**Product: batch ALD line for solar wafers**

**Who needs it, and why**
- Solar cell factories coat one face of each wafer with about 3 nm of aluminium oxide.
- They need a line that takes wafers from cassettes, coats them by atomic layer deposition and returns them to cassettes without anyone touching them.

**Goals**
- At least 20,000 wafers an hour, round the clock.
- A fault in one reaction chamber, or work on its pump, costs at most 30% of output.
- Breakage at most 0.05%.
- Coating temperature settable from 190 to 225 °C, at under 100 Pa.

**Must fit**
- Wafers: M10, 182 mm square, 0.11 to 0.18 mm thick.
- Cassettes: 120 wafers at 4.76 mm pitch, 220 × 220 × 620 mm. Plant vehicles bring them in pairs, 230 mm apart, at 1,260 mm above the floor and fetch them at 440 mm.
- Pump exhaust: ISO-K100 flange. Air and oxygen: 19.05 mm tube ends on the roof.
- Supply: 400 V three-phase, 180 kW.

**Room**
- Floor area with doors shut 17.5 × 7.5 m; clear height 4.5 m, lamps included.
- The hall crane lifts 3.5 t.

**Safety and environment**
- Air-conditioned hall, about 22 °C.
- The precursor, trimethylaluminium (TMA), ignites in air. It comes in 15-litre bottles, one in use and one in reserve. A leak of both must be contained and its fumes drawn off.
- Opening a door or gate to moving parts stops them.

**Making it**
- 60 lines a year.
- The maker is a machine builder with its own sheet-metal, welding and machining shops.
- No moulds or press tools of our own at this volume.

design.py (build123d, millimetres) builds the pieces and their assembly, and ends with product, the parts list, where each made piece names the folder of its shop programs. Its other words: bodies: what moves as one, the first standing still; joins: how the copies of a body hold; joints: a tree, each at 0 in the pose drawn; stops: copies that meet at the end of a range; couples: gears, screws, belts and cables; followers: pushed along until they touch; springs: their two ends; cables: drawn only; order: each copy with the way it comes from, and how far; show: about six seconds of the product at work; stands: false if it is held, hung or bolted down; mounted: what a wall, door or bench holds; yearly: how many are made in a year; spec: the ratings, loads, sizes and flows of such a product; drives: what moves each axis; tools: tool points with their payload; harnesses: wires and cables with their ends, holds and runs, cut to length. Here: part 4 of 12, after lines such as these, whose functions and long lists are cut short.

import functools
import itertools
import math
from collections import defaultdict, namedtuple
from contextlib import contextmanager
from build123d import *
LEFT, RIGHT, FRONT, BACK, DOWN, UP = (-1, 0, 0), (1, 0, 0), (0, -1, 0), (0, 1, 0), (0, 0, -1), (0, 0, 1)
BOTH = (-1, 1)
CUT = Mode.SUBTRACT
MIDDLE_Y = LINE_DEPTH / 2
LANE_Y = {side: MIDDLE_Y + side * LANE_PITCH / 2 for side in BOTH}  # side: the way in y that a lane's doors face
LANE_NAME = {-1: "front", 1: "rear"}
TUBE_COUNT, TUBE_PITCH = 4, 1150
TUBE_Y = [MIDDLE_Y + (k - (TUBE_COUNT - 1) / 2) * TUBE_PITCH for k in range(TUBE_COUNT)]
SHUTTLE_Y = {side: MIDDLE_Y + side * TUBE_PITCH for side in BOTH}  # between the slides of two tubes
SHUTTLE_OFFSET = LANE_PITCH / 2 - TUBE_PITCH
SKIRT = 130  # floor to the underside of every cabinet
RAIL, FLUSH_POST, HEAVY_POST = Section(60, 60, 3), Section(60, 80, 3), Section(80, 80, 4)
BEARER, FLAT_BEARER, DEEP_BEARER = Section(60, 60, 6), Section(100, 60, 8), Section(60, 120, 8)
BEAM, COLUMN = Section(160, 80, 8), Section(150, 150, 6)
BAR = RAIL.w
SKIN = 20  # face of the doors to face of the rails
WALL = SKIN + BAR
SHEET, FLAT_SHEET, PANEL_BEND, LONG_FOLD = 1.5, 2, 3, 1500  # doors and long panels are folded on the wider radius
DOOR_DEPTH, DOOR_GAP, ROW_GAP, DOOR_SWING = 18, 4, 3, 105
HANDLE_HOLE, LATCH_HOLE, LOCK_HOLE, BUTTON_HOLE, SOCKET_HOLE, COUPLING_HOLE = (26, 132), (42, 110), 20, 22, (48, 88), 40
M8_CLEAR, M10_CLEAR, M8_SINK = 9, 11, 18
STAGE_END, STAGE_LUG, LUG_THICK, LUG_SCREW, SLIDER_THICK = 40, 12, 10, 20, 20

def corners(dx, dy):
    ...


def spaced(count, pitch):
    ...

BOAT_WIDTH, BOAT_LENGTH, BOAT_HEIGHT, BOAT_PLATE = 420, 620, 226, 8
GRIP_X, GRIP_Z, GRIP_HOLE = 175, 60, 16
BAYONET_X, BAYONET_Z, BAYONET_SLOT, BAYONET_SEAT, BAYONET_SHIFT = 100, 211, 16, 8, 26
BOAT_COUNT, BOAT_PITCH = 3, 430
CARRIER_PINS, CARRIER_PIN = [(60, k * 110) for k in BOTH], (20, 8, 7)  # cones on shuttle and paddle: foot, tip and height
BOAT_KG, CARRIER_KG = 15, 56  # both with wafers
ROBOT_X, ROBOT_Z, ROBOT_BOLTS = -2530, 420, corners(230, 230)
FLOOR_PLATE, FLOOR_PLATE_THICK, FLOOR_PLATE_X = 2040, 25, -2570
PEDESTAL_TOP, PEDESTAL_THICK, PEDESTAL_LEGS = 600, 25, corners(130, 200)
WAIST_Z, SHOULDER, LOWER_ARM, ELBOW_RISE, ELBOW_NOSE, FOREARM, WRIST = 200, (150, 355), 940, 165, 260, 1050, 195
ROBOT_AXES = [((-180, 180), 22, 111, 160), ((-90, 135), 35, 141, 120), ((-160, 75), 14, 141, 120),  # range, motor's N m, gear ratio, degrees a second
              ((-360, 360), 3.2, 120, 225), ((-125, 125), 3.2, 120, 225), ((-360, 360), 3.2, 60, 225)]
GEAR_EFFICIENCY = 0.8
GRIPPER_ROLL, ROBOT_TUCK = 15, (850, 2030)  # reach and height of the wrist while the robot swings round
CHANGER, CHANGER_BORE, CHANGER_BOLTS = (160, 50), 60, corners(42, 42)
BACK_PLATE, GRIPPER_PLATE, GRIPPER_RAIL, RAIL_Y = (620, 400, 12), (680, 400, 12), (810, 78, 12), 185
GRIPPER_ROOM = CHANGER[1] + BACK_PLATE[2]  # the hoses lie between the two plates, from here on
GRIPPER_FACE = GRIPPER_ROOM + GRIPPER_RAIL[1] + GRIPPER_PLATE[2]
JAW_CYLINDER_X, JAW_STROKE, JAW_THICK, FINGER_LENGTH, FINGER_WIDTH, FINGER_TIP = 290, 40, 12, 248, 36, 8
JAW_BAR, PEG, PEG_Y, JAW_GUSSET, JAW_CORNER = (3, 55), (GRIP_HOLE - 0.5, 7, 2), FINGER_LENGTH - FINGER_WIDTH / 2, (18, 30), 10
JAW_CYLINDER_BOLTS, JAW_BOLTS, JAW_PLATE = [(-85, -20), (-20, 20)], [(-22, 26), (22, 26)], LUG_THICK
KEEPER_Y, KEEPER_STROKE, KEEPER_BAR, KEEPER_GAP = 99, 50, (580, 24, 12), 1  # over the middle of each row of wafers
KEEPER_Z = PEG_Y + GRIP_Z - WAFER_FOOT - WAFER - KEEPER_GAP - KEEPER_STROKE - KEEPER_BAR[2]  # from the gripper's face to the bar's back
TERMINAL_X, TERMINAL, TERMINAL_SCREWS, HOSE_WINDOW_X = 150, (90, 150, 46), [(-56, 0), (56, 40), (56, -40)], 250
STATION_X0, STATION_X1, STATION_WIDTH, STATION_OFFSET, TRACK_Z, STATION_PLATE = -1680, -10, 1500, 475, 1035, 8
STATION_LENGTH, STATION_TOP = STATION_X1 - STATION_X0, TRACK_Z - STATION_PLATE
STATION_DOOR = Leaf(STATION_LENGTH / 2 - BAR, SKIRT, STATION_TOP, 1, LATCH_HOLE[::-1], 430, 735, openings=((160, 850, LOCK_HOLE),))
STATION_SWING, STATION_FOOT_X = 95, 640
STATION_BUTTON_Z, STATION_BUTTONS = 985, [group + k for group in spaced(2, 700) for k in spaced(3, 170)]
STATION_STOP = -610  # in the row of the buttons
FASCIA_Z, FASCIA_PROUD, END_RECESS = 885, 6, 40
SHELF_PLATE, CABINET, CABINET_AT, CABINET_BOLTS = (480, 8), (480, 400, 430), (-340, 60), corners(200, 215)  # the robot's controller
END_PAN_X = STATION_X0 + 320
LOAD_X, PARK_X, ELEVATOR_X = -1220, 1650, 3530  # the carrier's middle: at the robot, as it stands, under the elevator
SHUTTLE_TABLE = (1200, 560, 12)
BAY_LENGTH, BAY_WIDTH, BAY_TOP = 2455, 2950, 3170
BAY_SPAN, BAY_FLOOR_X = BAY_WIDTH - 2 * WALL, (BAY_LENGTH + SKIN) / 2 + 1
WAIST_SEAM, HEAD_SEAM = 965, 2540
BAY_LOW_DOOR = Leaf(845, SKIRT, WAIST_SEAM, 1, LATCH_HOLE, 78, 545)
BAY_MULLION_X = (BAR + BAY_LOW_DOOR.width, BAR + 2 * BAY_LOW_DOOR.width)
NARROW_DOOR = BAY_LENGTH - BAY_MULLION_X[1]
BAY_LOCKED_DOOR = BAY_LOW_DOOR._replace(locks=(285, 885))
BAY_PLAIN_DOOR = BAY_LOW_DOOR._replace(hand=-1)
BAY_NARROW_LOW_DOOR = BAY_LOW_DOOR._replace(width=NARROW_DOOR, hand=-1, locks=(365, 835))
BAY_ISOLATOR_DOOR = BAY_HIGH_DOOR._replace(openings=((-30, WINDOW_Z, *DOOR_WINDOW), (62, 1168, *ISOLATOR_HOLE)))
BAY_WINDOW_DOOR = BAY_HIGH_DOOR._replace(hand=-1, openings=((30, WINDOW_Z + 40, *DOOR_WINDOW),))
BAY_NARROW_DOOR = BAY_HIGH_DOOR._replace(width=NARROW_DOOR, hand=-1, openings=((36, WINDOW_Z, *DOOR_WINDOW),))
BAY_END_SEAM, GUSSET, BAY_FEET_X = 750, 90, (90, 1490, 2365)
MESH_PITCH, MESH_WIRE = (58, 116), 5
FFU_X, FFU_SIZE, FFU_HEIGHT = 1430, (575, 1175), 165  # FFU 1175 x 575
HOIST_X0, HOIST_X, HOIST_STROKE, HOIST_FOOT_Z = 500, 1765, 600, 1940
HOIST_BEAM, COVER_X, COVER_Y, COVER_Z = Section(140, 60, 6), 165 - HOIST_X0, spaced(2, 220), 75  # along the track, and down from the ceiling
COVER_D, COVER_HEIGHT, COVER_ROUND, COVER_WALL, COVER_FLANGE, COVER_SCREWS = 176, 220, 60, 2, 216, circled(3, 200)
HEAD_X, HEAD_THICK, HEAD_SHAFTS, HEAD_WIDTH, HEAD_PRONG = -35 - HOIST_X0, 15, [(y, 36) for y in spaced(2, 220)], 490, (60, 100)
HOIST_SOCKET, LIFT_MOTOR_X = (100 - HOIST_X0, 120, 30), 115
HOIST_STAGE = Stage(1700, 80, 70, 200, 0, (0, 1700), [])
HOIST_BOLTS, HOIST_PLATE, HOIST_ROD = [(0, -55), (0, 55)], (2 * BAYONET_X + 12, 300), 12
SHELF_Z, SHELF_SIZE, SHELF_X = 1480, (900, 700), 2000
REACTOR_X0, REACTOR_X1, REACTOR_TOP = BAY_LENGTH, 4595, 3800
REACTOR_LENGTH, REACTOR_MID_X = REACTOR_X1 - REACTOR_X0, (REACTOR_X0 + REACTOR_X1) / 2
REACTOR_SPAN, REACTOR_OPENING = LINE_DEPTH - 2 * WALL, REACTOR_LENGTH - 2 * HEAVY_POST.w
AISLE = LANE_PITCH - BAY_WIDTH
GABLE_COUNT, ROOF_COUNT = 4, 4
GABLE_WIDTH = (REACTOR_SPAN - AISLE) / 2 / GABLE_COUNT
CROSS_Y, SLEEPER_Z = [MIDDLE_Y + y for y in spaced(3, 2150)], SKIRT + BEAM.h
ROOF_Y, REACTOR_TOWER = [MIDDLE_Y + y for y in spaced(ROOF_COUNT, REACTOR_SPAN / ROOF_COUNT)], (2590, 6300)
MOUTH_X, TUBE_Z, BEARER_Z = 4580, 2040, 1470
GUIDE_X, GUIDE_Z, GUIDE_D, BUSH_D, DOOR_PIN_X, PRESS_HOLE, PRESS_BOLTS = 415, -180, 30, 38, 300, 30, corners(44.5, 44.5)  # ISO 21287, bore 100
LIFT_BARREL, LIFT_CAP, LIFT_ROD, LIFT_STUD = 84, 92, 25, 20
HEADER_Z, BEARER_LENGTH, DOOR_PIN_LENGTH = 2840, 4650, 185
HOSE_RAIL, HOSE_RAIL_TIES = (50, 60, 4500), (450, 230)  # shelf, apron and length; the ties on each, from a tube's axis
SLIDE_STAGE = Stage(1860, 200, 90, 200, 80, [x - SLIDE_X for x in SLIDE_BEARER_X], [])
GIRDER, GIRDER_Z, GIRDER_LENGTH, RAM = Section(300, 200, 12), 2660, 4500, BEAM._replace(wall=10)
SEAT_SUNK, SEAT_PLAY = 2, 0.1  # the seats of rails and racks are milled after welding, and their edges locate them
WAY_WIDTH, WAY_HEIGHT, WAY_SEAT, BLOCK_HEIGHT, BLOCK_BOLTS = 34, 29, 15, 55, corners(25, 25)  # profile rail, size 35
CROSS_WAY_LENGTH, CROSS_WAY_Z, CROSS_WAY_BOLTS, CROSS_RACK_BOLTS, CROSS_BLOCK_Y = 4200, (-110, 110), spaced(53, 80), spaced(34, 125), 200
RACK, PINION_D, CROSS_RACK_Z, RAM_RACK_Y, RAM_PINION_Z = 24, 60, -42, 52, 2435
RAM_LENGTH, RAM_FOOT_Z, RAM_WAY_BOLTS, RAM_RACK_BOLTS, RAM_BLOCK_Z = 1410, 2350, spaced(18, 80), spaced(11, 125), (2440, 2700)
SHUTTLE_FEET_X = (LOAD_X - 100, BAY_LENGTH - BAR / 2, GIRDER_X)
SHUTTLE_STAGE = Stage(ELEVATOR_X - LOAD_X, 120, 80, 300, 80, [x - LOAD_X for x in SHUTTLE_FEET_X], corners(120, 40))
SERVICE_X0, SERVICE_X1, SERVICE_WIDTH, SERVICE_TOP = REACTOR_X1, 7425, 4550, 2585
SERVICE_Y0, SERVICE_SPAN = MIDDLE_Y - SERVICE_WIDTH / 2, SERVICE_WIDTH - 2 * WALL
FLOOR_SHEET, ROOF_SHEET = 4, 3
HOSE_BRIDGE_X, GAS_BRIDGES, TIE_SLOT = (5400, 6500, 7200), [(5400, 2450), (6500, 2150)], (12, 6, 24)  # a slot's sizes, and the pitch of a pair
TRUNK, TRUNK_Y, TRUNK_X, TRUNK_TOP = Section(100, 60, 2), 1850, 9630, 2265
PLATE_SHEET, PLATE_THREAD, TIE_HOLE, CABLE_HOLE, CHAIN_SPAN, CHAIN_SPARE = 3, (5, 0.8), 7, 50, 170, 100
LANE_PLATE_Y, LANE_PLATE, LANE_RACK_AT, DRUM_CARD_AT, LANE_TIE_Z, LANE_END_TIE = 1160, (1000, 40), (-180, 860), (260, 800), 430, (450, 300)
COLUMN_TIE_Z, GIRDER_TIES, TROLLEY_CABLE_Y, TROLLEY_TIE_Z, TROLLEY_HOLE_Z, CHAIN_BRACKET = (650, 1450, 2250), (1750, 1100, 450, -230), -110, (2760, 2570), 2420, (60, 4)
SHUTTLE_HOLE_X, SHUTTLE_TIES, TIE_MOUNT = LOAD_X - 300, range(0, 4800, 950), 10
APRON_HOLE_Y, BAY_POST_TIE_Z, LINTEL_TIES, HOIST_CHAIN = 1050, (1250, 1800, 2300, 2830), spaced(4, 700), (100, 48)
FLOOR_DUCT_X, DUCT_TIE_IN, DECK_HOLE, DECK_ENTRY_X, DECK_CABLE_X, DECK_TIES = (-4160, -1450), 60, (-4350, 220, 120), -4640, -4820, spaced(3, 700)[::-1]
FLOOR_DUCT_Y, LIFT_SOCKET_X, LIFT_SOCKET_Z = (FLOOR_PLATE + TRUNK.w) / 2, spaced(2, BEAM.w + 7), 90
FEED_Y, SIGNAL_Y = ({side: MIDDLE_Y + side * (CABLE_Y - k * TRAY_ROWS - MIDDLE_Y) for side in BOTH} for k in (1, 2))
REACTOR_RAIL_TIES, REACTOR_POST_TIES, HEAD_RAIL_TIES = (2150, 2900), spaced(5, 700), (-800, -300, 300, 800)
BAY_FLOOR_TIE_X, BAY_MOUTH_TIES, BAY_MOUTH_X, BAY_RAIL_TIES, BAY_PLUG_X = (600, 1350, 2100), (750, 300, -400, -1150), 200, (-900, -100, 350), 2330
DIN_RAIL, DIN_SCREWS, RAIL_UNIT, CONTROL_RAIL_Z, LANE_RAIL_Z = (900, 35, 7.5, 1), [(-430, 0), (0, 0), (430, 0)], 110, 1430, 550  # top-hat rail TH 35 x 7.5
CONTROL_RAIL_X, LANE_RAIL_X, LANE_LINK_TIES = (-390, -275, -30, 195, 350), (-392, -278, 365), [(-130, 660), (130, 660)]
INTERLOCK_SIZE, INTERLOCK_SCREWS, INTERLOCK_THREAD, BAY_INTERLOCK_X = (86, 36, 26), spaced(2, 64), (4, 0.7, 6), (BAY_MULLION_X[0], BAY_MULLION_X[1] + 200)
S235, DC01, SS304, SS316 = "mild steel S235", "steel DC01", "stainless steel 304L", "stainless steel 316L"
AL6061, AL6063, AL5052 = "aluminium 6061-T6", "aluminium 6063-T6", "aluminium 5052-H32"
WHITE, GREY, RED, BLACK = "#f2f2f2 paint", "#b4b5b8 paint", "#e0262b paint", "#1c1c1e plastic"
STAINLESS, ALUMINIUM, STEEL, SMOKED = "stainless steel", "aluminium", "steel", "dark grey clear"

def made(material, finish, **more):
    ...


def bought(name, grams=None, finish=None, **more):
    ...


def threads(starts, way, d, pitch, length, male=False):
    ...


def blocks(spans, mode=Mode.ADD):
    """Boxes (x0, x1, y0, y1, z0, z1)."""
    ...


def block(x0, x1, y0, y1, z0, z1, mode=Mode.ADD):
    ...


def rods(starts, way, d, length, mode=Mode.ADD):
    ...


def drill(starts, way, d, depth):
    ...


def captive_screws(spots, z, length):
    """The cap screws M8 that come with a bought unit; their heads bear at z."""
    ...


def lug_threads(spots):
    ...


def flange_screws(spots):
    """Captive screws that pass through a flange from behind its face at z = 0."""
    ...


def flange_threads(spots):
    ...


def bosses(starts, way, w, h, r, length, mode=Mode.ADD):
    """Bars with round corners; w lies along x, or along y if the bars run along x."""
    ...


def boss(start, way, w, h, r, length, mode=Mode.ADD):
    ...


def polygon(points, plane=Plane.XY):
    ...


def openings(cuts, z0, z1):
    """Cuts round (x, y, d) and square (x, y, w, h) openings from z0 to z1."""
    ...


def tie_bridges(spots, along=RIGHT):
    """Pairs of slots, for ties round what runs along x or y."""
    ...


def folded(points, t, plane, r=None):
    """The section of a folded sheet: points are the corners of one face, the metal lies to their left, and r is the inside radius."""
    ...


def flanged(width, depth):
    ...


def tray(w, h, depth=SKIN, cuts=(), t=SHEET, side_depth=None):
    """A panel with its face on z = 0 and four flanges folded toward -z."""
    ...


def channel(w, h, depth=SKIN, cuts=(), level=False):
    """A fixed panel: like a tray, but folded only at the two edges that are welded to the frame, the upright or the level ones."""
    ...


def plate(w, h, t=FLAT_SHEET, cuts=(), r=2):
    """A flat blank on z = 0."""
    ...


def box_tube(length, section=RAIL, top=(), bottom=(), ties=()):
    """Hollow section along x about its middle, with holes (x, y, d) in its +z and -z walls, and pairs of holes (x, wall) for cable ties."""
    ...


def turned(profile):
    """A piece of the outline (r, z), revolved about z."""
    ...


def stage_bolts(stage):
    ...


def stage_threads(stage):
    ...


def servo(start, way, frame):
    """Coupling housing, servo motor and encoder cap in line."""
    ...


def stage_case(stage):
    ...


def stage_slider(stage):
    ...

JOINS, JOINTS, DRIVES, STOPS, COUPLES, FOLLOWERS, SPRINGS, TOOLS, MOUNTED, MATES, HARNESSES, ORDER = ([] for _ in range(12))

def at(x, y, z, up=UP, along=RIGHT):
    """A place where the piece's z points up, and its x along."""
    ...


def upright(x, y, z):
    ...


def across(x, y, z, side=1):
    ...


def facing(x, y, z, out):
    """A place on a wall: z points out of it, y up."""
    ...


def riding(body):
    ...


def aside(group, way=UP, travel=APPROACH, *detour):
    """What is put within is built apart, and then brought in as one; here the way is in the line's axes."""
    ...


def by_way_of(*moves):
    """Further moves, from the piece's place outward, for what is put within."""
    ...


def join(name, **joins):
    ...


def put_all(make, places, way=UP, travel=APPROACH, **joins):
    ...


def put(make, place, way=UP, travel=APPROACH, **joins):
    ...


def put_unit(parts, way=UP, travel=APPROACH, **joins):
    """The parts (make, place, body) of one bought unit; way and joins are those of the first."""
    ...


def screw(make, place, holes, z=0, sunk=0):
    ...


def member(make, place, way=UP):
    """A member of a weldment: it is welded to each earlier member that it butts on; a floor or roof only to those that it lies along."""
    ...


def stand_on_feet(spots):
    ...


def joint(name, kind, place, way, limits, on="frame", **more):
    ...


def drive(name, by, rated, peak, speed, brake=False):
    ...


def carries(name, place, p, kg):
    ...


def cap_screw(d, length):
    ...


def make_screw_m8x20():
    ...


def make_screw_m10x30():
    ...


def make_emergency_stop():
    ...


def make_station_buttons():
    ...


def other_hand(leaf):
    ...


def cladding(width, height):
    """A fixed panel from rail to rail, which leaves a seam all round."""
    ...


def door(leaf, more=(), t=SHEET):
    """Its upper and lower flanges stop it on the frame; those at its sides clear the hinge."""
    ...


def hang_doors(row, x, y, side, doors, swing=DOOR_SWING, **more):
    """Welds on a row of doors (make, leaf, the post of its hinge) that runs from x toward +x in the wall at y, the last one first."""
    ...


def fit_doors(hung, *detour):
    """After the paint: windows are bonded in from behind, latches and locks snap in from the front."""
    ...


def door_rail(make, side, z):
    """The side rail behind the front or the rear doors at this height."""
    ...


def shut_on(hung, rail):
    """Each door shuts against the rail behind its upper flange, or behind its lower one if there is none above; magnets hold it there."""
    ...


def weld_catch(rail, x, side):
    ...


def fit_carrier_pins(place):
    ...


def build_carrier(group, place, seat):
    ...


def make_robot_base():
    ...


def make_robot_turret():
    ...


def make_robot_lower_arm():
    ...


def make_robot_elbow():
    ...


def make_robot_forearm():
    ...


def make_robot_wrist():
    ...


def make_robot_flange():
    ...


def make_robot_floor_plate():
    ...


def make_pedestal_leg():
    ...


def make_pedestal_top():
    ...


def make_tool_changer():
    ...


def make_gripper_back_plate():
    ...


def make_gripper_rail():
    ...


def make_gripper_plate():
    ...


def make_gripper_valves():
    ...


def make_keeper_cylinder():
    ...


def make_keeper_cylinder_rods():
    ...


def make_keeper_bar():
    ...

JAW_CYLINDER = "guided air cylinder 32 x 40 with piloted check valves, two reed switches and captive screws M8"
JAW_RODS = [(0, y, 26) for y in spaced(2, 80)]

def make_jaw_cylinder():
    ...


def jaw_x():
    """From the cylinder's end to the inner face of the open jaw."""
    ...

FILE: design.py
@bought(JAW_CYLINDER, 800, STEEL, threads=threads([(jaw_x(), y, z) for y, z in JAW_BOLTS], RIGHT, 8, 1.25, LUG_SCREW - JAW_PLATE, male=True))
def make_jaw_cylinder_rods():
    with BuildPart() as ram:
        block(jaw_x() - JAW_PLATE, jaw_x(), -55, 55, 4, 48)
        rods([(jaw_x() - JAW_PLATE, y, z) for _, y, z in JAW_RODS], LEFT, 16, 104)
        add([at(jaw_x() - JAW_PLATE, y, z, LEFT, BACK) * cap_screw(8, LUG_SCREW) for y, z in JAW_BOLTS])
    return ram.part


def jaw_section():
    """(y, z) of a finger, from its gusseted root to its tip."""
    (root, foot), (land, rise) = JAW_BAR, JAW_GUSSET
    return [(root, JAW_THICK), (root, -rise), (land, -rise), (foot, 0), (FINGER_LENGTH, 0), (FINGER_LENGTH, JAW_THICK)]


@made(AL6061, ALUMINIUM)
def make_gripper_jaw():
    inner, outer, (d, height, lead_in) = GRIP_X - FINGER_WIDTH / 2, GRIP_X + FINGER_WIDTH / 2, PEG
    with BuildPart() as jaw:
        extrude(polygon(jaw_section(), Plane.YZ), outer, both=True)
        block(-inner, inner, 0, JAW_BAR[1], -JAW_GUSSET[1], 0, CUT)
        boss((0, JAW_BAR[1] + FINGER_LENGTH / 2, 0), UP, 2 * inner, FINGER_LENGTH, JAW_CORNER, JAW_THICK, CUT)
        chamfer(jaw.edges().filter_by(Axis.Z).group_by(Axis.Y)[-1], FINGER_TIP)
        drill(JAW_BOLTS, UP, 8, JAW_THICK)
        add([Pos(k * GRIP_X, PEG_Y) * turned([(0, 0), (0, -height), (d / 2 - lead_in, -height), (d / 2, lead_in - height), (d / 2, 0)]) for k in BOTH])
    return jaw.part


def fit_gripper(name, tool, flange):
    """Each half has a jaw, a keeper and the valves of both."""
    with riding(flange):
        put(make_tool_changer, tool)
        with aside(name + " gripper frame", RIGHT):
            back = put(make_gripper_back_plate, tool * Pos(0, 0, CHANGER[1]))
            rails = put_all(make_gripper_rail, [tool * at(0, k * RAIL_Y + GRIPPER_RAIL[2] / 2, GRIPPER_ROOM + GRIPPER_RAIL[1] / 2, FRONT) for k in BOTH], BACK, weld=back)
            face = put(make_gripper_plate, tool * Pos(0, 0, GRIPPER_FACE - GRIPPER_PLATE[2]), weld=rails)
        for word, turn in (("upper", 0), ("lower", 180)):
            half, jaw, keeper = tool * Rot(0, 0, turn), f"{name} {word} jaw", f"{name} {word} keeper"
            put(make_gripper_valves, half * at(TERMINAL_X, 0, CHANGER[1], DOWN), travel=20)
            seat = half * Pos(JAW_CYLINDER_X, 0, GRIPPER_FACE)
            drive(jaw, put_unit([(make_jaw_cylinder, seat), (make_jaw_cylinder_rods, seat, jaw)]), 360, 420, 150, brake=True)
            joint(jaw, "slide", seat * Pos(JAW_RODS[0]), LEFT, (0, JAW_STROKE), on=flange)
            with riding(jaw):
                put(make_gripper_jaw, seat * at(jaw_x(), 0, 0, RIGHT, BACK))
            seat = half * Pos(0, KEEPER_Y, GRIPPER_FACE)
            drive(keeper, put_unit([(make_keeper_cylinder, seat), (make_keeper_cylinder_rods, seat, keeper)], travel=120), 75, 90, 150, brake=True)
            joint(keeper, "slide", seat * Pos(20, 0, 0), UP, (0, KEEPER_STROKE), on=flange)
            with riding(keeper):
                put(make_keeper_bar, seat * Pos(0, 0, KEEPER_Z + KEEPER_BAR[2] / 2))
    carries(face, tool, (0, RAIL_Y, GRIPPER_FACE), BOAT_KG)


def build_robot(side):
    y, name = LANE_Y[side], f"{LANE_NAME[side]} robot"
    base = Pos(ROBOT_X, y, ROBOT_Z)
    waist = base * Pos(0, 0, WAIST_Z)
    shoulder = waist * Pos(SHOULDER[0], 0, SHOULDER[1])
    elbow = shoulder * Pos(0, 0, LOWER_ARM)
    wrist = elbow * Pos(FOREARM, 0, ELBOW_RISE)
    tool = wrist * Rot(-GRIPPER_ROLL, 0, 0) * at(WRIST, 0, 0, RIGHT, UP)
    links = [(make_robot_turret, waist, UP), (make_robot_lower_arm, shoulder, BACK), (make_robot_elbow, elbow, BACK),
             (make_robot_forearm, elbow * Pos(ELBOW_NOSE, 0, ELBOW_RISE), RIGHT), (make_robot_wrist, wrist, BACK), (make_robot_flange, tool, UP)]
    bodies = ["frame", *(f"{name} J{k}" for k in range(1, 7))]
    with aside(name, LEFT, 200):
        MOUNTED.append(member(make_robot_floor_plate, Pos(FLOOR_PLATE_X, y, 0)))
        put(make_floor_duct, Pos(sum(FLOOR_DUCT_X) / 2, y - side * FLOOR_DUCT_Y, TRUNK.h / 2), weld=MOUNTED[-1])
        for dx, dy in PEDESTAL_LEGS:
            member(make_pedestal_leg, upright(ROBOT_X + dx, y + dy, (FLOOR_PLATE_THICK + ROBOT_Z - PEDESTAL_THICK) / 2), RIGHT)
        member(make_pedestal_top, Pos(ROBOT_X, y, ROBOT_Z - PEDESTAL_THICK))
        moving = [(make, place, body) for (make, place, _), body in zip(links, bodies[1:])]
        parts = put_unit([(make_robot_base, base), *moving])
        fit_gripper(name, tool, bodies[-1])
    for k, ((_, place, way), (limits, torque, ratio, speed)) in enumerate(zip(links, ROBOT_AXES)):
        rated = round(torque * ratio * GEAR_EFFICIENCY)
        joint(bodies[k + 1], "hinge", place, way, limits, on=bodies[k])
        drive(bodies[k + 1], parts[k:k + 2], rated, 2.5 * rated, speed, brake=True)


# ======== Boat stations and carrier shuttles

@made(S235, WHITE)
def make_station_post():
    return box_tube(STATION_TOP - SKIRT, FLUSH_POST)


@made(S235, WHITE)
def make_station_side_rail():
    return box_tube(STATION_LENGTH - 2 * BAR)


@made(S235, WHITE)
def make_station_pan():
    bolts = [(x, y + CABINET_AT[1] - STATION_OFFSET, 8) for x, y in CABINET_BOLTS]
    return plate(SHELF_PLATE[0], STATION_WIDTH - 2 * WALL, SHELF_PLATE[1], bolts)  # it ties the side rails; one carries the robot's controller, the other its cables


@bought("robot controller 400 V 5 kVA: main switch with breaker 10 A, six servo drives with safe torque off, Ethernet, safety inputs, 24 V and field bus for the tool, four captive screws M8",
        62_000, "#8a8c90 paint", material=DC01, threads=lug_threads(CABINET_BOLTS))
def make_robot_controller():
    w, depth, height = CABINET
    with BuildPart() as cabinet:
        boss((0, 0, 0), UP, w, depth, 8, height)
        bosses([(x, 0, 0) for x in spaced(2, 2 * CABINET_BOLTS[-1][0])], UP, 40, depth + 60, 4, LUG_THICK)
        captive_screws(CABINET_BOLTS, LUG_THICK, LUG_SCREW)
        boss((-150, -depth / 2, 340), FRONT, 66, 66, 6, 8)
        boss((-150, -depth / 2, 340), FRONT, 50, 14, 4, 30)  # main switch
        blocks([(-40, 200, -depth / 2, 4 - depth / 2, z, z + 10) for z in range(60, 280, 24)], CUT)  # air inlet
        drill([(x, depth / 2, 300) for x in spaced(2, 170)], FRONT, 130, 4)  # fans
    return cabinet.part


@made(S235, WHITE)
def make_station_top():
    cuts = [*((SHUTTLE_FEET_X[0], y, 8) for _, y in stage_bolts(SHUTTLE_STAGE)[:2]), (SHUTTLE_HOLE_X, 0, CABLE_HOLE)]
    return plate(STATION_LENGTH, STATION_WIDTH, STATION_PLATE, [(x - (STATION_X0 + STATION_X1) / 2, SHUTTLE_OFFSET - STATION_OFFSET + y, d) for x, y, d in cuts], r=6)


@made(DC01, WHITE)
def make_station_end_panel():
    return plate(STATION_WIDTH - 2 * WALL, FASCIA_Z - SKIRT)


@made(DC01, WHITE)
def make_station_fascia():
    cuts = [(x, STATION_BUTTON_Z - (FASCIA_Z + STATION_TOP) / 2, BUTTON_HOLE) for x in (*STATION_BUTTONS, STATION_STOP)]
    return channel(STATION_WIDTH - 2 * WALL, STATION_TOP - FASCIA_Z, FASCIA_PROUD + END_RECESS, cuts, level=True)


@made(DC01, WHITE)
def make_station_back_panel():
    return channel(STATION_LENGTH - 2 * BAR, STATION_TOP - SKIRT)


@made(DC01, WHITE)
def make_station_left_door():
    return door(STATION_DOOR)


@made(DC01, WHITE)
def make_station_right_door():
    return door(other_hand(STATION_DOOR))


SHUTTLE = "toothed belt linear actuator 120, stroke 4750, 200 a turn, gearbox 10, servo motor 750 W with encoder, captive screws M8"


@bought(SHUTTLE, 84_000, ALUMINIUM, threads=lug_threads(stage_bolts(SHUTTLE_STAGE)))
def make_shuttle_case():
    y, z = SHUTTLE_STAGE.width / 2, SHUTTLE_STAGE.height / 2
    with BuildPart() as case:
        add(stage_case(SHUTTLE_STAGE))
        blocks([(x - 10, x + 10, y, y + TIE_MOUNT, z - 8, z + 8) for x in SHUTTLE_TIES])  # tie mounts
        blocks([(x - 5, x + 5, y, y + TIE_MOUNT - 3, z - 8, z + 8) for x in SHUTTLE_TIES], CUT)
    return case.part


@bought(SHUTTLE, 3200, ALUMINIUM, threads=stage_threads(SHUTTLE_STAGE))
def make_shuttle_slider():
    return stage_slider(SHUTTLE_STAGE)

@made(AL6061, ALUMINIUM)
def make_shuttle_table():
    holes = [*((*p, M8_CLEAR) for p in SHUTTLE_STAGE.holes), *((*p, 8) for p in CARRIER_PINS)]
    return plate(*SHUTTLE_TABLE, [*holes, *((x, y, 340, 150) for x, y in corners(370, 145))], r=30)


def build_station(side):
    y, half, lane = LANE_Y[side] - side * STATION_OFFSET, STATION_WIDTH / 2, LANE_NAME[side]
    mid_x, mid_z, low, rail_y = (STATION_X0 + STATION_X1) / 2, (SKIRT + STATION_TOP) / 2, SKIRT + BAR / 2, half - SKIN - BAR / 2
    with aside(f"{lane} station"):
        post, rail = {}, {}
        for k in BOTH:
            rail[k] = member(make_station_side_rail, at(mid_x, y + k * rail_y, low))
            for i in BOTH:
                post[i, k] = member(make_station_post, upright(mid_x + i * (STATION_LENGTH - BAR) / 2, y + k * (half - WALL / 2), mid_z), RIGHT)
        turn = Rot(0, 0, 90 + side * 90)
        put_all(make_station_pan, [Pos(x, y, z) * turn for x, z in ((END_PAN_X, SKIRT), (CABINET_AT[0], SKIRT + BAR - SHELF_PLATE[1]))], weld=list(rail.values()))
        stand_on_feet([(mid_x + dx, y + dy) for dx, dy in corners(STATION_FOOT_X, rail_y)])
        put(make_station_end_panel, facing(STATION_X0 + END_RECESS + FLAT_SHEET, y, (SKIRT + FASCIA_Z) / 2, LEFT), weld=[post[-1, k] for k in BOTH])
        fascia = put(make_station_fascia, facing(STATION_X0 - FASCIA_PROUD, y, (FASCIA_Z + STATION_TOP) / 2, LEFT), weld=[post[-1, k] for k in BOTH])
        put(make_station_back_panel, facing(mid_x, y - side * half, mid_z, (0, -side, 0)), weld=[post[i, -side] for i in BOTH])
        board = facing(mid_x, LANE_Y[side] - side * LANE_PLATE_Y, 0, (0, side, 0))
        drives = put(make_lane_drive_plate, board, BACK, weld=rail[-side])
        join(drives, weld=member(make_station_top, at(mid_x, y, STATION_TOP + STATION_PLATE * (side > 0), (0, 0, -side)), (0, 0, -side)))
        put(make_lane_servo_drives, board * Pos(LANE_RACK_AT))
        put(make_drum_motor_controller, board * Pos(DRUM_CARD_AT))
        fit_din_rail(board * Pos(0, LANE_RAIL_Z), zip((make_lane_breakers, make_power_supply, make_lane_station), LANE_RAIL_X))
        put(make_station_buttons, facing(STATION_X0 - FASCIA_PROUD, y, STATION_BUTTON_Z, LEFT), DOWN, 150, snap=fascia)
        put(make_emergency_stop, facing(STATION_X0 - FASCIA_PROUD, y - STATION_STOP, STATION_BUTTON_Z, LEFT), snap=fascia)
        with by_way_of((0, side * 700, 0)):
            put(make_robot_controller, Pos(in_lane(side, *CABINET_AT, SKIRT + BAR)) * turn, travel=LUG_SCREW)
        pair = [(make_station_left_door, STATION_DOOR), (make_station_right_door, other_hand(STATION_DOOR))][::-side]
        weld_catch(rail[side], mid_x, side)
        doors = hang_doors(f"{lane} station", STATION_X0 + BAR, y + side * half, side, [(*d, post[i, side]) for d, i in zip(pair, BOTH)], STATION_SWING)
        shut_on(doors, make_station_side_rail)
        fit_doors(doors)


def fit_shuttle(side):
    """The robot sets three boats on the carrier, the farthest first; the shuttle takes it through the bay to the elevator."""
    name, risen = f"{LANE_NAME[side]} shuttle", SHUTTLE_STAGE.height + SLIDER_THICK
    stage, slider = (Pos(x, SHUTTLE_Y[side], TRACK_Z) for x in (LOAD_X, PARK_X))
    drive(name, put_unit([(make_shuttle_case, stage), (make_shuttle_slider, slider, name)]), 700, 2000, 1000)
    joint(name, "slide", slider, RIGHT, (LOAD_X - PARK_X, ELEVATOR_X - PARK_X))
    with riding(name):
        table = put(make_shuttle_table, slider * Pos(0, 0, risen))
        screw(make_screw_m8x20, slider, SHUTTLE_STAGE.holes, risen + SHUTTLE_TABLE[2])
        top = slider * Pos(0, 0, risen + SHUTTLE_TABLE[2])
        fit_carrier_pins(top)
        build_carrier(f"{name} carrier", top, table)
    carries(table, slider, (0, 0, risen + SHUTTLE_TABLE[2]), BOAT_COUNT * BOAT_KG)


# ======== Transfer bays

@made(S235, WHITE)
def make_bay_corner_post():
    return box_tube(BAY_TOP - SKIRT, FLUSH_POST, ties=[(z - (SKIRT + BAY_TOP) / 2, BACK) for z in BAY_POST_TIE_Z])


@made(S235, WHITE)
def make_bay_post():
    return box_tube(BAY_TOP - SKIRT)


@made(S235, WHITE)
def make_bay_side_rail():
    return box_tube(BAY_LENGTH - 2 * BAR, bottom=interlock_holes(BAY_INTERLOCK_X, BAY_LENGTH / 2), ties=[(x, DOWN) for x in BAY_RAIL_TIES])


@made(S235, WHITE)
def make_bay_cross_rail():
    return box_tube(BAY_SPAN, ties=[(y, FRONT) for y in LINTEL_TIES])


@made(S235, WHITE)
def make_bay_bearer():
    return box_tube(BAY_SPAN, BEARER, top=[(SHUTTLE_OFFSET + y, 0, 8) for _, y in stage_bolts(SHUTTLE_STAGE)[:2]])


@made(S235, WHITE)
def make_bay_lower_mullion():
    return box_tube(WAIST_SEAM - SKIRT - 1.5 * BAR)


@made(S235, WHITE)
def make_bay_upper_mullion():
    return box_tube(HEAD_SEAM - WAIST_SEAM - BAR)


@made(S235, WHITE)
def make_hoist_beam():
    return box_tube(BAY_LENGTH - 2 * BAR, HOIST_BEAM, bottom=[(HOIST_X0 + x - BAY_LENGTH / 2, y, 8) for x, y in stage_bolts(HOIST_STAGE)])


@made(S235, WHITE)
def make_bay_gusset():
    with BuildPart() as gusset:
        extrude(polygon([(0, 0), (0, -GUSSET), (10, -GUSSET), (GUSSET, -10), (GUSSET, 0)]), 4, both=True)
    return gusset.part


@made(DC01, WHITE)
def make_bay_top_panel():
    return cladding(BAY_LOW_DOOR.width, BAY_TOP - HEAD_SEAM)


@made(DC01, WHITE)
def make_bay_narrow_top_panel():
    return cladding(NARROW_DOOR, BAY_TOP - HEAD_SEAM)


@made(DC01, WHITE)
def make_bay_rear_panel():
    return cladding(BAY_LENGTH - BAR, WAIST_SEAM - SKIRT)


@made(DC01, WHITE)
def make_bay_apron():
    return channel(BAY_SPAN - BAY_END_SEAM, TRACK_Z - BAR - SKIRT, cuts=[(BAY_END_SEAM / 2 - APRON_HOLE_Y, 0, 2 * CABLE_HOLE)])


@made(DC01, WHITE)
def make_bay_narrow_apron():
    return channel(BAY_END_SEAM - 2 * DOOR_GAP, TRACK_Z - BAR - SKIRT)


@made(DC01, WHITE)
def make_bay_roof():
    return plate(BAY_LENGTH, BAY_WIDTH, cuts=[(FFU_X - BAY_LENGTH / 2, 0, FFU_SIZE[0] - 50, FFU_SIZE[1] - 50)])


@made(DC01, GREY)
def make_bay_floor():
    rows = [(x, LANE_Y[1] - y[1]) for x in BAY_FLOOR_TIE_X for y in (FEED_Y, SIGNAL_Y)]
    bridges = tie_bridges(rows) + tie_bridges([(BAY_MOUTH_X, y) for y in BAY_MOUTH_TIES], BACK)
    return plate(BAY_LENGTH - SKIN - 2, BAY_SPAN - 4, ROOF_SHEET, [(x - BAY_FLOOR_X, *rest) for x, *rest in bridges])


@made(SS304, STAINLESS)
def make_buffer_shelf():
    return plate(*SHELF_SIZE, 5, r=20)


@bought("welded wire mesh panel 58 x 116 x 5", 19_000, "#55565a paint", material=S235)
def make_bay_mesh():
    w, h = BAY_LENGTH - BAR - 10, BAY_TOP - WAIST_SEAM - 10
    with BuildPart() as mesh:
        cells = [(x, y) for x in spaced(int(w / MESH_PITCH[0]) - 1, MESH_PITCH[0]) for y in spaced(int(h / MESH_PITCH[1]), MESH_PITCH[1])]
        holes = [Wire.make_rect(MESH_PITCH[0] - MESH_WIRE, MESH_PITCH[1] - MESH_WIRE, Plane((x, y, 0))) for x, y in cells]
        extrude(Face(Wire.make_rect(w, h), holes), MESH_WIRE, dir=UP, clean=False)
    return mesh.part


@bought("fan filter unit 1175 x 575, H14, brushless motor 24 V 150 W", 32_000, GREY)
def make_fan_filter_unit():
    with BuildPart() as unit:
        boss((0, 0, 0), UP, *FFU_SIZE, 4, FFU_HEIGHT)
        boss((0, 0, 0), UP, FFU_SIZE[0] - 50, FFU_SIZE[1] - 50, 4, 70, CUT)
        boss((0, -250, FFU_HEIGHT), UP, 440, 480, 20, 40)  # inlet guard
    return unit.part


@made(DC01, WHITE)
def make_bay_locked_door():
    return door(BAY_LOCKED_DOOR)


@made(DC01, WHITE)
def make_bay_plain_door():
    return door(BAY_PLAIN_DOOR)


@made(DC01, WHITE)
def make_bay_narrow_low_door():
    return door(BAY_NARROW_LOW_DOOR)


@made(DC01, WHITE)
def make_bay_isolator_door():
    return door(BAY_ISOLATOR_DOOR)


@made(DC01, WHITE)
def make_bay_window_door():
    return door(BAY_WINDOW_DOOR)


@made(DC01, WHITE)
def make_bay_narrow_door():
    return door(BAY_NARROW_DOOR)


@made(DC01, WHITE)
def make_bay_rear_isolator_door():
    return door(other_hand(BAY_ISOLATOR_DOOR))


@made(DC01, WHITE)
def make_bay_rear_window_door():
    return door(other_hand(BAY_WINDOW_DOOR))


@made(DC01, WHITE)
def make_bay_rear_narrow_door():
    return door(other_hand(BAY_NARROW_DOOR))


HOIST = "two-axis cartesian servo actuator 1700 x 600, 400 W and 400 W with brake, with encoders, energy chain and captive screws M8"


def cover_screws():
    return [(COVER_X + u, y + v, COVER_Z) for y in COVER_Y for u, v in COVER_SCREWS]


TRACK_THREADS = [*lug_threads(stage_bolts(HOIST_STAGE)), *threads(cover_screws(), UP, *PLATE_THREAD, 6, male=True), *threads([(HEAD_X, *p) for p in HEAD_SHAFTS], RIGHT, 10, 1.5, 22)]


@bought(HOIST, 31_000, ALUMINIUM, threads=TRACK_THREADS)
def make_hoist_track():
    """Like all parts of the hoist: x along the track, z down from the ceiling."""
    (lane, z), stroke = HOIST_CHAIN, HOIST_STAGE.stroke
    with BuildPart() as track:
        add(stage_case(HOIST_STAGE))
        blocks([(-60, stroke + 135, k * (lane - 30), k * (lane + 30), z, z + 2) for k in BOTH])  # the chain lies flat on either shelf
        blocks([(x - 15, x + 15, -lane, lane, z, z + 2) for x in range(100, stroke, 500)])
        openings(tie_bridges([(x, k * lane) for x in (0, stroke / 2) for k in BOTH]), z, z + 2)
        block(HEAD_X + 20, -100, -40, 40, 0, COVER_Z - 15)  # belt housing
        boss((HOIST_SOCKET[0], 0, 5), UP, 50, 2 * HOIST_SOCKET[1], 5, COVER_Z - 20)  # terminal box
        rods([(HEAD_X, y, z) for y, z in HEAD_SHAFTS], RIGHT, 25, HOIST_SOCKET[0] - HEAD_X)
        drill([(HEAD_X, y, z) for y, z in HEAD_SHAFTS], RIGHT, 10, 22)
        boss((COVER_X, 0, COVER_Z), DOWN, COVER_FLANGE, COVER_FLANGE + 2 * COVER_Y[1], COVER_FLANGE / 2 - 1, 15)  # gear case
        servo((COVER_X, COVER_Y[1], COVER_Z), UP, 60)
        add(Pos(COVER_X, COVER_Y[0], COVER_Z) * turned([(0, 0), (55, 0), (55, 70), (30, 70), (30, 150), (0, 150)]))  # encoder
        rods(cover_screws(), UP, PLATE_THREAD[0], 6)
        rods([(x, y, z - 15) for x, y, z in cover_screws()], DOWN, 8.5, 5)
    return track.part


@made(DC01, "#d8d8da paint")
def make_hoist_cover():
    r, inner = COVER_D / 2, COVER_D / 2 - COVER_WALL
    with BuildPart() as cover:
        with BuildSketch(Plane.XZ) as wall:
            Polygon((0, COVER_HEIGHT), (0, COVER_HEIGHT - COVER_WALL), (inner, COVER_HEIGHT - COVER_WALL), (inner, 0), (COVER_FLANGE / 2, 0), (COVER_FLANGE / 2, COVER_WALL),
                    (r, COVER_WALL), (r, COVER_HEIGHT), align=None)
            for corner, radius in (((r, COVER_HEIGHT), COVER_ROUND), ((inner, COVER_HEIGHT - COVER_WALL), COVER_ROUND - COVER_WALL), ((inner, 0), 3 * COVER_WALL), ((r, COVER_WALL), 2 * COVER_WALL)):
                fillet(wall.vertices().sort_by_distance(corner)[0], radius)
        revolve(axis=Axis.Z)
        drill(COVER_SCREWS, UP, PLATE_THREAD[0], COVER_WALL)
    return cover.part


@made(AL6061, WHITE)
def make_hoist_head():
    (prong, reach), half, (y, z) = HEAD_PRONG, HEAD_WIDTH / 2, HEAD_SHAFTS[1]
    side = [(prong / 2, reach), (prong / 2, 22), (y - 24, 22), (y - 24, z + 20), (y + 24, z + 20), (y + 24, 22), (half - prong + 15, 22), (half - prong + 15, reach - 40),
            (half - prong - 25, reach - 40), (half - prong - 25, reach - 10), (half, reach - 10), (half, 0)]
    with BuildPart() as head:  # it ties the ends of the hoist's two shafts together, and fends the gripper off the covers
        with BuildSketch() as outline:
            Polygon(*((-u, v) for u, v in side), *side[::-1], align=None)
            fillet(outline.vertices(), 8)
        extrude(amount=HEAD_THICK)
        drill(HEAD_SHAFTS, UP, M10_CLEAR, HEAD_THICK)
    return head.part


@bought(HOIST, 24_000, ALUMINIUM)
def make_hoist_mast():
    face, y, foot = HOIST_STAGE.height + SLIDER_THICK, SHUTTLE_OFFSET, BAY_TOP - BAR - HOIST_FOOT_Z - 20
    end, z = HOIST_CHAIN[0] + CHAIN_SPAN, HOIST_CHAIN[1]
    with BuildPart() as mast:
        add(stage_slider(HOIST_STAGE))
        block(-45, 45, -40, y, face, face + 90)
        boss((0, y, face - 20), UP, 150, 80, 6, foot - face + 20)
        block(-150, 150, y - 30, y + 30, face - 20, face + 20)  # belt housing
        servo((LIFT_MOTOR_X, y, face + 20), UP, 60)
        boss((-LIFT_MOTOR_X, y, face + 20), UP, 60, 60, 7.5, 150)  # terminal box: the cable may come from either side
        blocks([(-20, 20, end + 30, end + 36, z, face), (-20, 20, end - 25, end + 36, z, z + 3)])  # the chain's moving end
        openings(tie_bridges([(0, end)]), z, z + 3)
        drill([(x, y, foot) for x in spaced(2, 60)], DOWN, 25.4, HOIST_STROKE + 200)
    return mast.part


@bought(HOIST, 6500, STEEL, threads=flange_threads(HOIST_BOLTS))
def make_hoist_ram():
    with BuildPart() as ram:
        block(-60, 60, -70, 70, -LUG_THICK, 0)
        rods([(x, 0, -LUG_THICK) for x in spaced(2, 60)], DOWN, 25, HOIST_STROKE + 200)
        flange_screws(HOIST_BOLTS)
    return ram.part


@made(SS304, STAINLESS)
def make_hoist_hook():
    with BuildPart() as hook:
        with BuildSketch() as outline:
            Rectangle(HOIST_PLATE[0], BOAT_LENGTH + 30)
            with Locations(*[(0, k * (HOIST_PLATE[1] + BOAT_LENGTH) / 2) for k in BOTH]):
                RectangleRounded(HOIST_PLATE[0] - 2 * HOIST_ROD, BOAT_LENGTH, 60, mode=CUT)
        extrude(amount=HOIST_ROD)
        drill(HOIST_BOLTS, UP, 8, HOIST_ROD)
    return hook.part


def weld_bay(side):
    y, half, mid_x, mid_z = LANE_Y[side], BAY_WIDTH / 2, BAY_LENGTH / 2, (SKIRT + BAY_TOP) / 2
    rail_y, end_x, out = half - SKIN - BAR / 2, (BAR / 2, BAY_LENGTH - BAR / 2), (0, side, 0)
    low, top = SKIRT + BAR / 2, BAY_TOP - BAR / 2
    corner, post, rail = {}, {}, {}
    for k in BOTH:
        corner[k] = member(make_bay_corner_post, upright(end_x[0], y + k * (half - WALL / 2), mid_z), RIGHT)
        for z in (low, WAIST_SEAM, HEAD_SEAM, top):
            rail[k, z] = member(make_bay_side_rail, at(mid_x, y + k * rail_y, z))
        post[k] = member(make_bay_post, upright(end_x[1], y + k * rail_y, mid_z), RIGHT)
    mullion = {(k, x): member(make_bay_upper_mullion, upright(x, y + k * rail_y, (WAIST_SEAM + HEAD_SEAM) / 2))
               for k, x in ((-side, BAY_MULLION_X[0]), (-side, BAY_MULLION_X[1]), (side, BAY_MULLION_X[1]))}
    for x, z in ((end_x[0] + SKIN, low), (end_x[1], low), (end_x[0], TRACK_Z - BAR / 2), (BAY_MULLION_X[1], SHELF_Z - BAR / 2), (end_x[1], SHELF_Z - BAR / 2),
                 (end_x[1], top), (end_x[0], top)):
        member(make_bay_cross_rail, across(x, y, z))
    member(make_bay_bearer, across(end_x[1], y, TRACK_Z - BAR / 2, -side))
    member(make_hoist_beam, at(mid_x, y, top))
    stand_on_feet([(x, y + k * rail_y) for x in BAY_FEET_X for k in BOTH])
    member(make_bay_floor, at(BAY_FLOOR_X, y, SKIRT + BAR + ROOF_SHEET * (side > 0), (0, 0, -side)), (0, 0, -side))
    member(make_buffer_shelf, Pos(SHELF_X, SHUTTLE_Y[side], SHELF_Z))
    roof = member(make_bay_roof, Pos(mid_x, y, BAY_TOP))
    for k, make, width in ((side, make_bay_narrow_apron, BAY_END_SEAM - 2 * DOOR_GAP), (-side, make_bay_apron, BAY_SPAN - BAY_END_SEAM)):
        put(make_bay_gusset, facing(end_x[0], y + k * BAY_SPAN / 2, BAY_TOP - BAR, (-k, 0, 0)), weld=corner[k])
        put(make, facing(0, y + k * (BAY_SPAN - width) / 2, (SKIRT + TRACK_Z - BAR) / 2, LEFT) * Rot(0, 0, 90 + 90 * side), weld=corner[k])
    put(make_bay_mesh, facing(mid_x + BAR / 2, y - side * (half - SKIN), (WAIST_SEAM + BAY_TOP) / 2, (0, -side, 0)), weld=[rail[-side, top], post[-side]])
    for make, x0, x1 in zip((make_bay_top_panel, make_bay_top_panel, make_bay_narrow_top_panel), (BAR, *BAY_MULLION_X), (*BAY_MULLION_X, BAY_LENGTH)):
        put(make, facing((x0 + x1) / 2, y + side * half, (HEAD_SEAM + BAY_TOP) / 2, out), weld=rail[side, HEAD_SEAM])
    for k in sorted({1, -side}):
        put(make_bay_rear_panel, facing(mid_x + BAR / 2, y + k * half, (SKIRT + WAIST_SEAM) / 2, (0, k, 0)), weld=rail[k, WAIST_SEAM])

    upper = [(make_bay_isolator_door, BAY_ISOLATOR_DOOR), (make_bay_window_door, BAY_WINDOW_DOOR), (make_bay_narrow_door, BAY_NARROW_DOOR)]
    if side > 0:
        upper = [(make, other_hand(leaf)) for make, (_, leaf) in zip((make_bay_rear_isolator_door, make_bay_rear_window_door, make_bay_rear_narrow_door), upper)]
    rows = {"upper": (upper, mullion[side, BAY_MULLION_X[1]])}
    if side < 0:
        lower = [(make_bay_locked_door, BAY_LOCKED_DOOR), (make_bay_plain_door, BAY_PLAIN_DOOR), (make_bay_narrow_low_door, BAY_NARROW_LOW_DOOR)]
        rows["lower"] = lower, member(make_bay_lower_mullion, upright(BAY_MULLION_X[1], y + side * rail_y, (low + WAIST_SEAM) / 2), DOWN)
    hung = []
    for row, (doors, middle) in rows.items():
        hung += hang_doors(f"{LANE_NAME[side]} bay {row}", BAR, y + side * half, side, [(*d, p) for d, p in zip(doors, (corner[side], middle, post[side]))])
    return roof, hung


def fit_hoist(side):
    """Its four prongs hook into a boat's bayonets, and take it from the carrier to the buffer shelf."""
    travel, lift = f"{LANE_NAME[side]} hoist travel", f"{LANE_NAME[side]} hoist lift"
    track, mast = (at(x, LANE_Y[side], BAY_TOP - BAR, DOWN) for x in (HOIST_X0, HOIST_X))
    ram = at(HOIST_X, SHUTTLE_Y[side], HOIST_FOOT_Z, DOWN)
    with aside(travel + " unit", DOWN):
        parts = put_unit([(make_hoist_track, track), (make_hoist_mast, mast * Rot(0, 0, 90 - 90 * side), travel), (make_hoist_ram, ram, lift)])
    put_all(make_hoist_cover, [track * Pos(COVER_X, y, COVER_Z) for y in COVER_Y], travel=COVER_HEIGHT)
    head = track * at(HEAD_X, 0, 0, LEFT, FRONT)
    put(make_hoist_head, head)
    screw(make_screw_m10x30, head, HEAD_SHAFTS, HEAD_THICK)
    with riding(lift):
        hook = put(make_hoist_hook, ram)
    joint(travel, "slide", mast, RIGHT, (HOIST_X0 - HOIST_X, HOIST_X0 + HOIST_STAGE.stroke - HOIST_X))
    joint(lift, "slide", ram, DOWN, (-HOIST_STROKE, 0), on=travel, after={travel: HOIST_X0 - HOIST_X})
    drive(travel, parts[:2], 350, 1000, 800)
    drive(lift, parts[1:], 700, 2000, 400, brake=True)
    carries(hook, ram, (BAYONET_X, 0, HOIST_ROD), BOAT_KG)


def build_bay(side):
    with aside(f"{LANE_NAME[side]} bay", LEFT):
        roof, doors = weld_bay(side)
        for head in dict.fromkeys(door_rail(make_bay_side_rail, side, hung.leaf.high) for hung in doors):
            fit_interlocks(head, BAY_INTERLOCK_X)
        shut_on(doors, make_bay_side_rail)
        fit_doors(doors, (0, 0, 250), (-BAY_LENGTH, 0, 0))
        fit_hoist(side)
    put(make_fan_filter_unit, Pos(FFU_X, LANE_Y[side], BAY_TOP + FLAT_SHEET), rests=roof)


# ======== Reactor cabinet

@made(S235, WHITE)
def make_reactor_corner_post():
    return box_tube(REACTOR_TOP - SKIRT, HEAVY_POST, ties=[(z, UP) for z in REACTOR_POST_TIES])


@made(S235, WHITE)
def make_reactor_side_rail():
    return box_tube(REACTOR_OPENING, bottom=interlock_holes([0]), ties=[(x, DOWN) for x in HEAD_RAIL_TIES])


@made(S235, WHITE)
def make_reactor_long_rail():
    return box_tube(REACTOR_SPAN, ties=[(k * y, UP) for y in REACTOR_RAIL_TIES for k in BOTH])


@made(S235, WHITE)
def make_reactor_return_post():
    return box_tube(REACTOR_TOP - SKIN - SKIRT - 2 * BAR)


@made(S235, WHITE)
def make_reactor_aisle_post():
    return box_tube(BAY_TOP - SKIRT - 1.5 * BAR)


@made(S235, WHITE)
def make_reactor_sleeper():
    return box_tube(REACTOR_OPENING, BEAM)


@made(S235, WHITE)
def make_girder_column():
    length = GIRDER_Z - GIRDER.w / 2 - SLEEPER_Z
    return box_tube(length, COLUMN, ties=[(z - SLEEPER_Z - length / 2, FRONT) for z in COLUMN_TIE_Z])


GIRDER_SEATS = [*((z, WAY_WIDTH, CROSS_WAY_BOLTS) for z in CROSS_WAY_Z), (CROSS_RACK_Z, RACK, CROSS_RACK_BOLTS)]  # middle, width and screws
RAM_SEATS = [(0, WAY_WIDTH, RAM_WAY_BOLTS), (RAM_RACK_Y, RACK, RAM_RACK_BOLTS)]


def way_beam(length, section, seats, ties=()):
    top = section.h / 2
    with BuildPart() as beam:
        add(box_tube(length, section, top=[(x, y, 8) for y, _, bolts in seats for x in bolts], ties=ties))
        blocks([(-length / 2, length / 2, y - (w + SEAT_PLAY) / 2, y + (w + SEAT_PLAY) / 2, top - SEAT_SUNK, top) for y, w, _ in seats], CUT)
    return beam.part


@made(S235, WHITE)
def make_elevator_girder():
    return way_beam(GIRDER_LENGTH, GIRDER, GIRDER_SEATS, [(y, BACK) for y in GIRDER_TIES])


@made(S235, WHITE)
def make_shuttle_bearer():
    holes = [(k * TUBE_PITCH + y, 0, 8) for k in BOTH for _, y in stage_bolts(SHUTTLE_STAGE)[:2]]
    return box_tube(CROSS_Y[-1] - CROSS_Y[0] - COLUMN.h, BEARER, top=holes)


def slide_holes():
    return [(middle - MIDDLE_Y + y, 0, 8) for middle in TUBE_Y for _, y in stage_bolts(SLIDE_STAGE)[:2]]


def guide_holes(d):
    return [(middle - MIDDLE_Y + k * GUIDE_X, 0, d) for middle in TUBE_Y for k in BOTH]


@made(S235, WHITE, threads=threads([(x, y, FLAT_BEARER.h / 2) for x, y, _ in guide_holes(16)], DOWN, 16, 1.5, FLAT_BEARER.wall))
def make_door_bearer():
    return box_tube(BEARER_LENGTH, FLAT_BEARER, top=[*slide_holes(), *guide_holes(16)])


@made(S235, WHITE)
def make_bearer_leg():
    return box_tube(BEARER_Z - FLAT_BEARER.h - SLEEPER_Z)


@made(S235, WHITE)
def make_header_post():
    return box_tube(HEADER_Z - BEARER_Z)


@made(S235, WHITE)
def make_door_header():
    guides = guide_holes(GUIDE_D)
    return box_tube(BEARER_LENGTH, FLAT_BEARER, [*guides, *((y - MIDDLE_Y, 0, 45) for y in TUBE_Y)], [*guides, *((y - MIDDLE_Y, 0, LIFT_ROD + 3) for y in TUBE_Y)])


@made(DC01, WHITE)
def make_hose_rail():
    (shelf, apron, length), t = HOSE_RAIL, FLAT_SHEET
    on_shelf, on_apron = ([y - MIDDLE_Y + tie + k for y in TUBE_Y for k in spaced(2, TIE_SLOT[2])] for tie in HOSE_RAIL_TIES)
    with BuildPart() as rail:
        extrude(folded([(shelf / 2, 0), (-shelf, 0), (-shelf, -apron)], t, Plane.XZ), length / 2, both=True)
        openings([*((-shelf / 2, y, *TIE_SLOT[:2]) for y in on_shelf), *((shelf / 2, y - MIDDLE_Y, 46, LIFT_CAP + 8) for y in TUBE_Y)], -t, 0)  # notched for the door lifts
        bosses([(-shelf, y, -apron / 2) for y in on_apron], RIGHT, TIE_SLOT[1], TIE_SLOT[0], 1.5, t, CUT)
    return rail.part


@made(DC01, WHITE)
def make_reactor_top_panel():
    return cladding(REACTOR_OPENING / 2, REACTOR_TOP - HEAD_SEAM)


@made(DC01, WHITE)
def make_gable_panel():
    return cladding(GABLE_WIDTH, REACTOR_TOP - BAY_TOP)


@made(DC01, WHITE)
def make_reactor_aisle_panel():
    with BuildPart() as panel:
        extrude(folded(flanged(AISLE + 2 * DOOR_GAP, SKIN), SHEET, Plane.XZ, PANEL_BEND), (REACTOR_TOP - SKIRT) / 4 - ROW_GAP, both=True)
    return panel.part


@made(DC01, WHITE)
def make_reactor_return_panel():
    return plate(SERVICE_Y0 - WALL, REACTOR_TOP - SKIRT)


@made(DC01, WHITE)
def make_reactor_back_panel():
    return plate(SERVICE_WIDTH, REACTOR_TOP - SERVICE_TOP)


@made(DC01, WHITE)
def make_reactor_rear_panel():
    return channel(REACTOR_OPENING, WAIST_SEAM - SKIRT - 2 * ROW_GAP)


@made(DC01, WHITE)
def make_reactor_roof():
    hole = (REACTOR_TOWER[0] - REACTOR_MID_X, REACTOR_TOWER[1] - ROOF_Y[-1], BUTTON_HOLE)  # the last panel has the signal tower in it; the others are hooked by it
    return tray(REACTOR_LENGTH - 2 * SKIN - BAR, REACTOR_SPAN / ROOF_COUNT - 2, cuts=[hole], t=FLAT_SHEET)  # lifted off for the crane
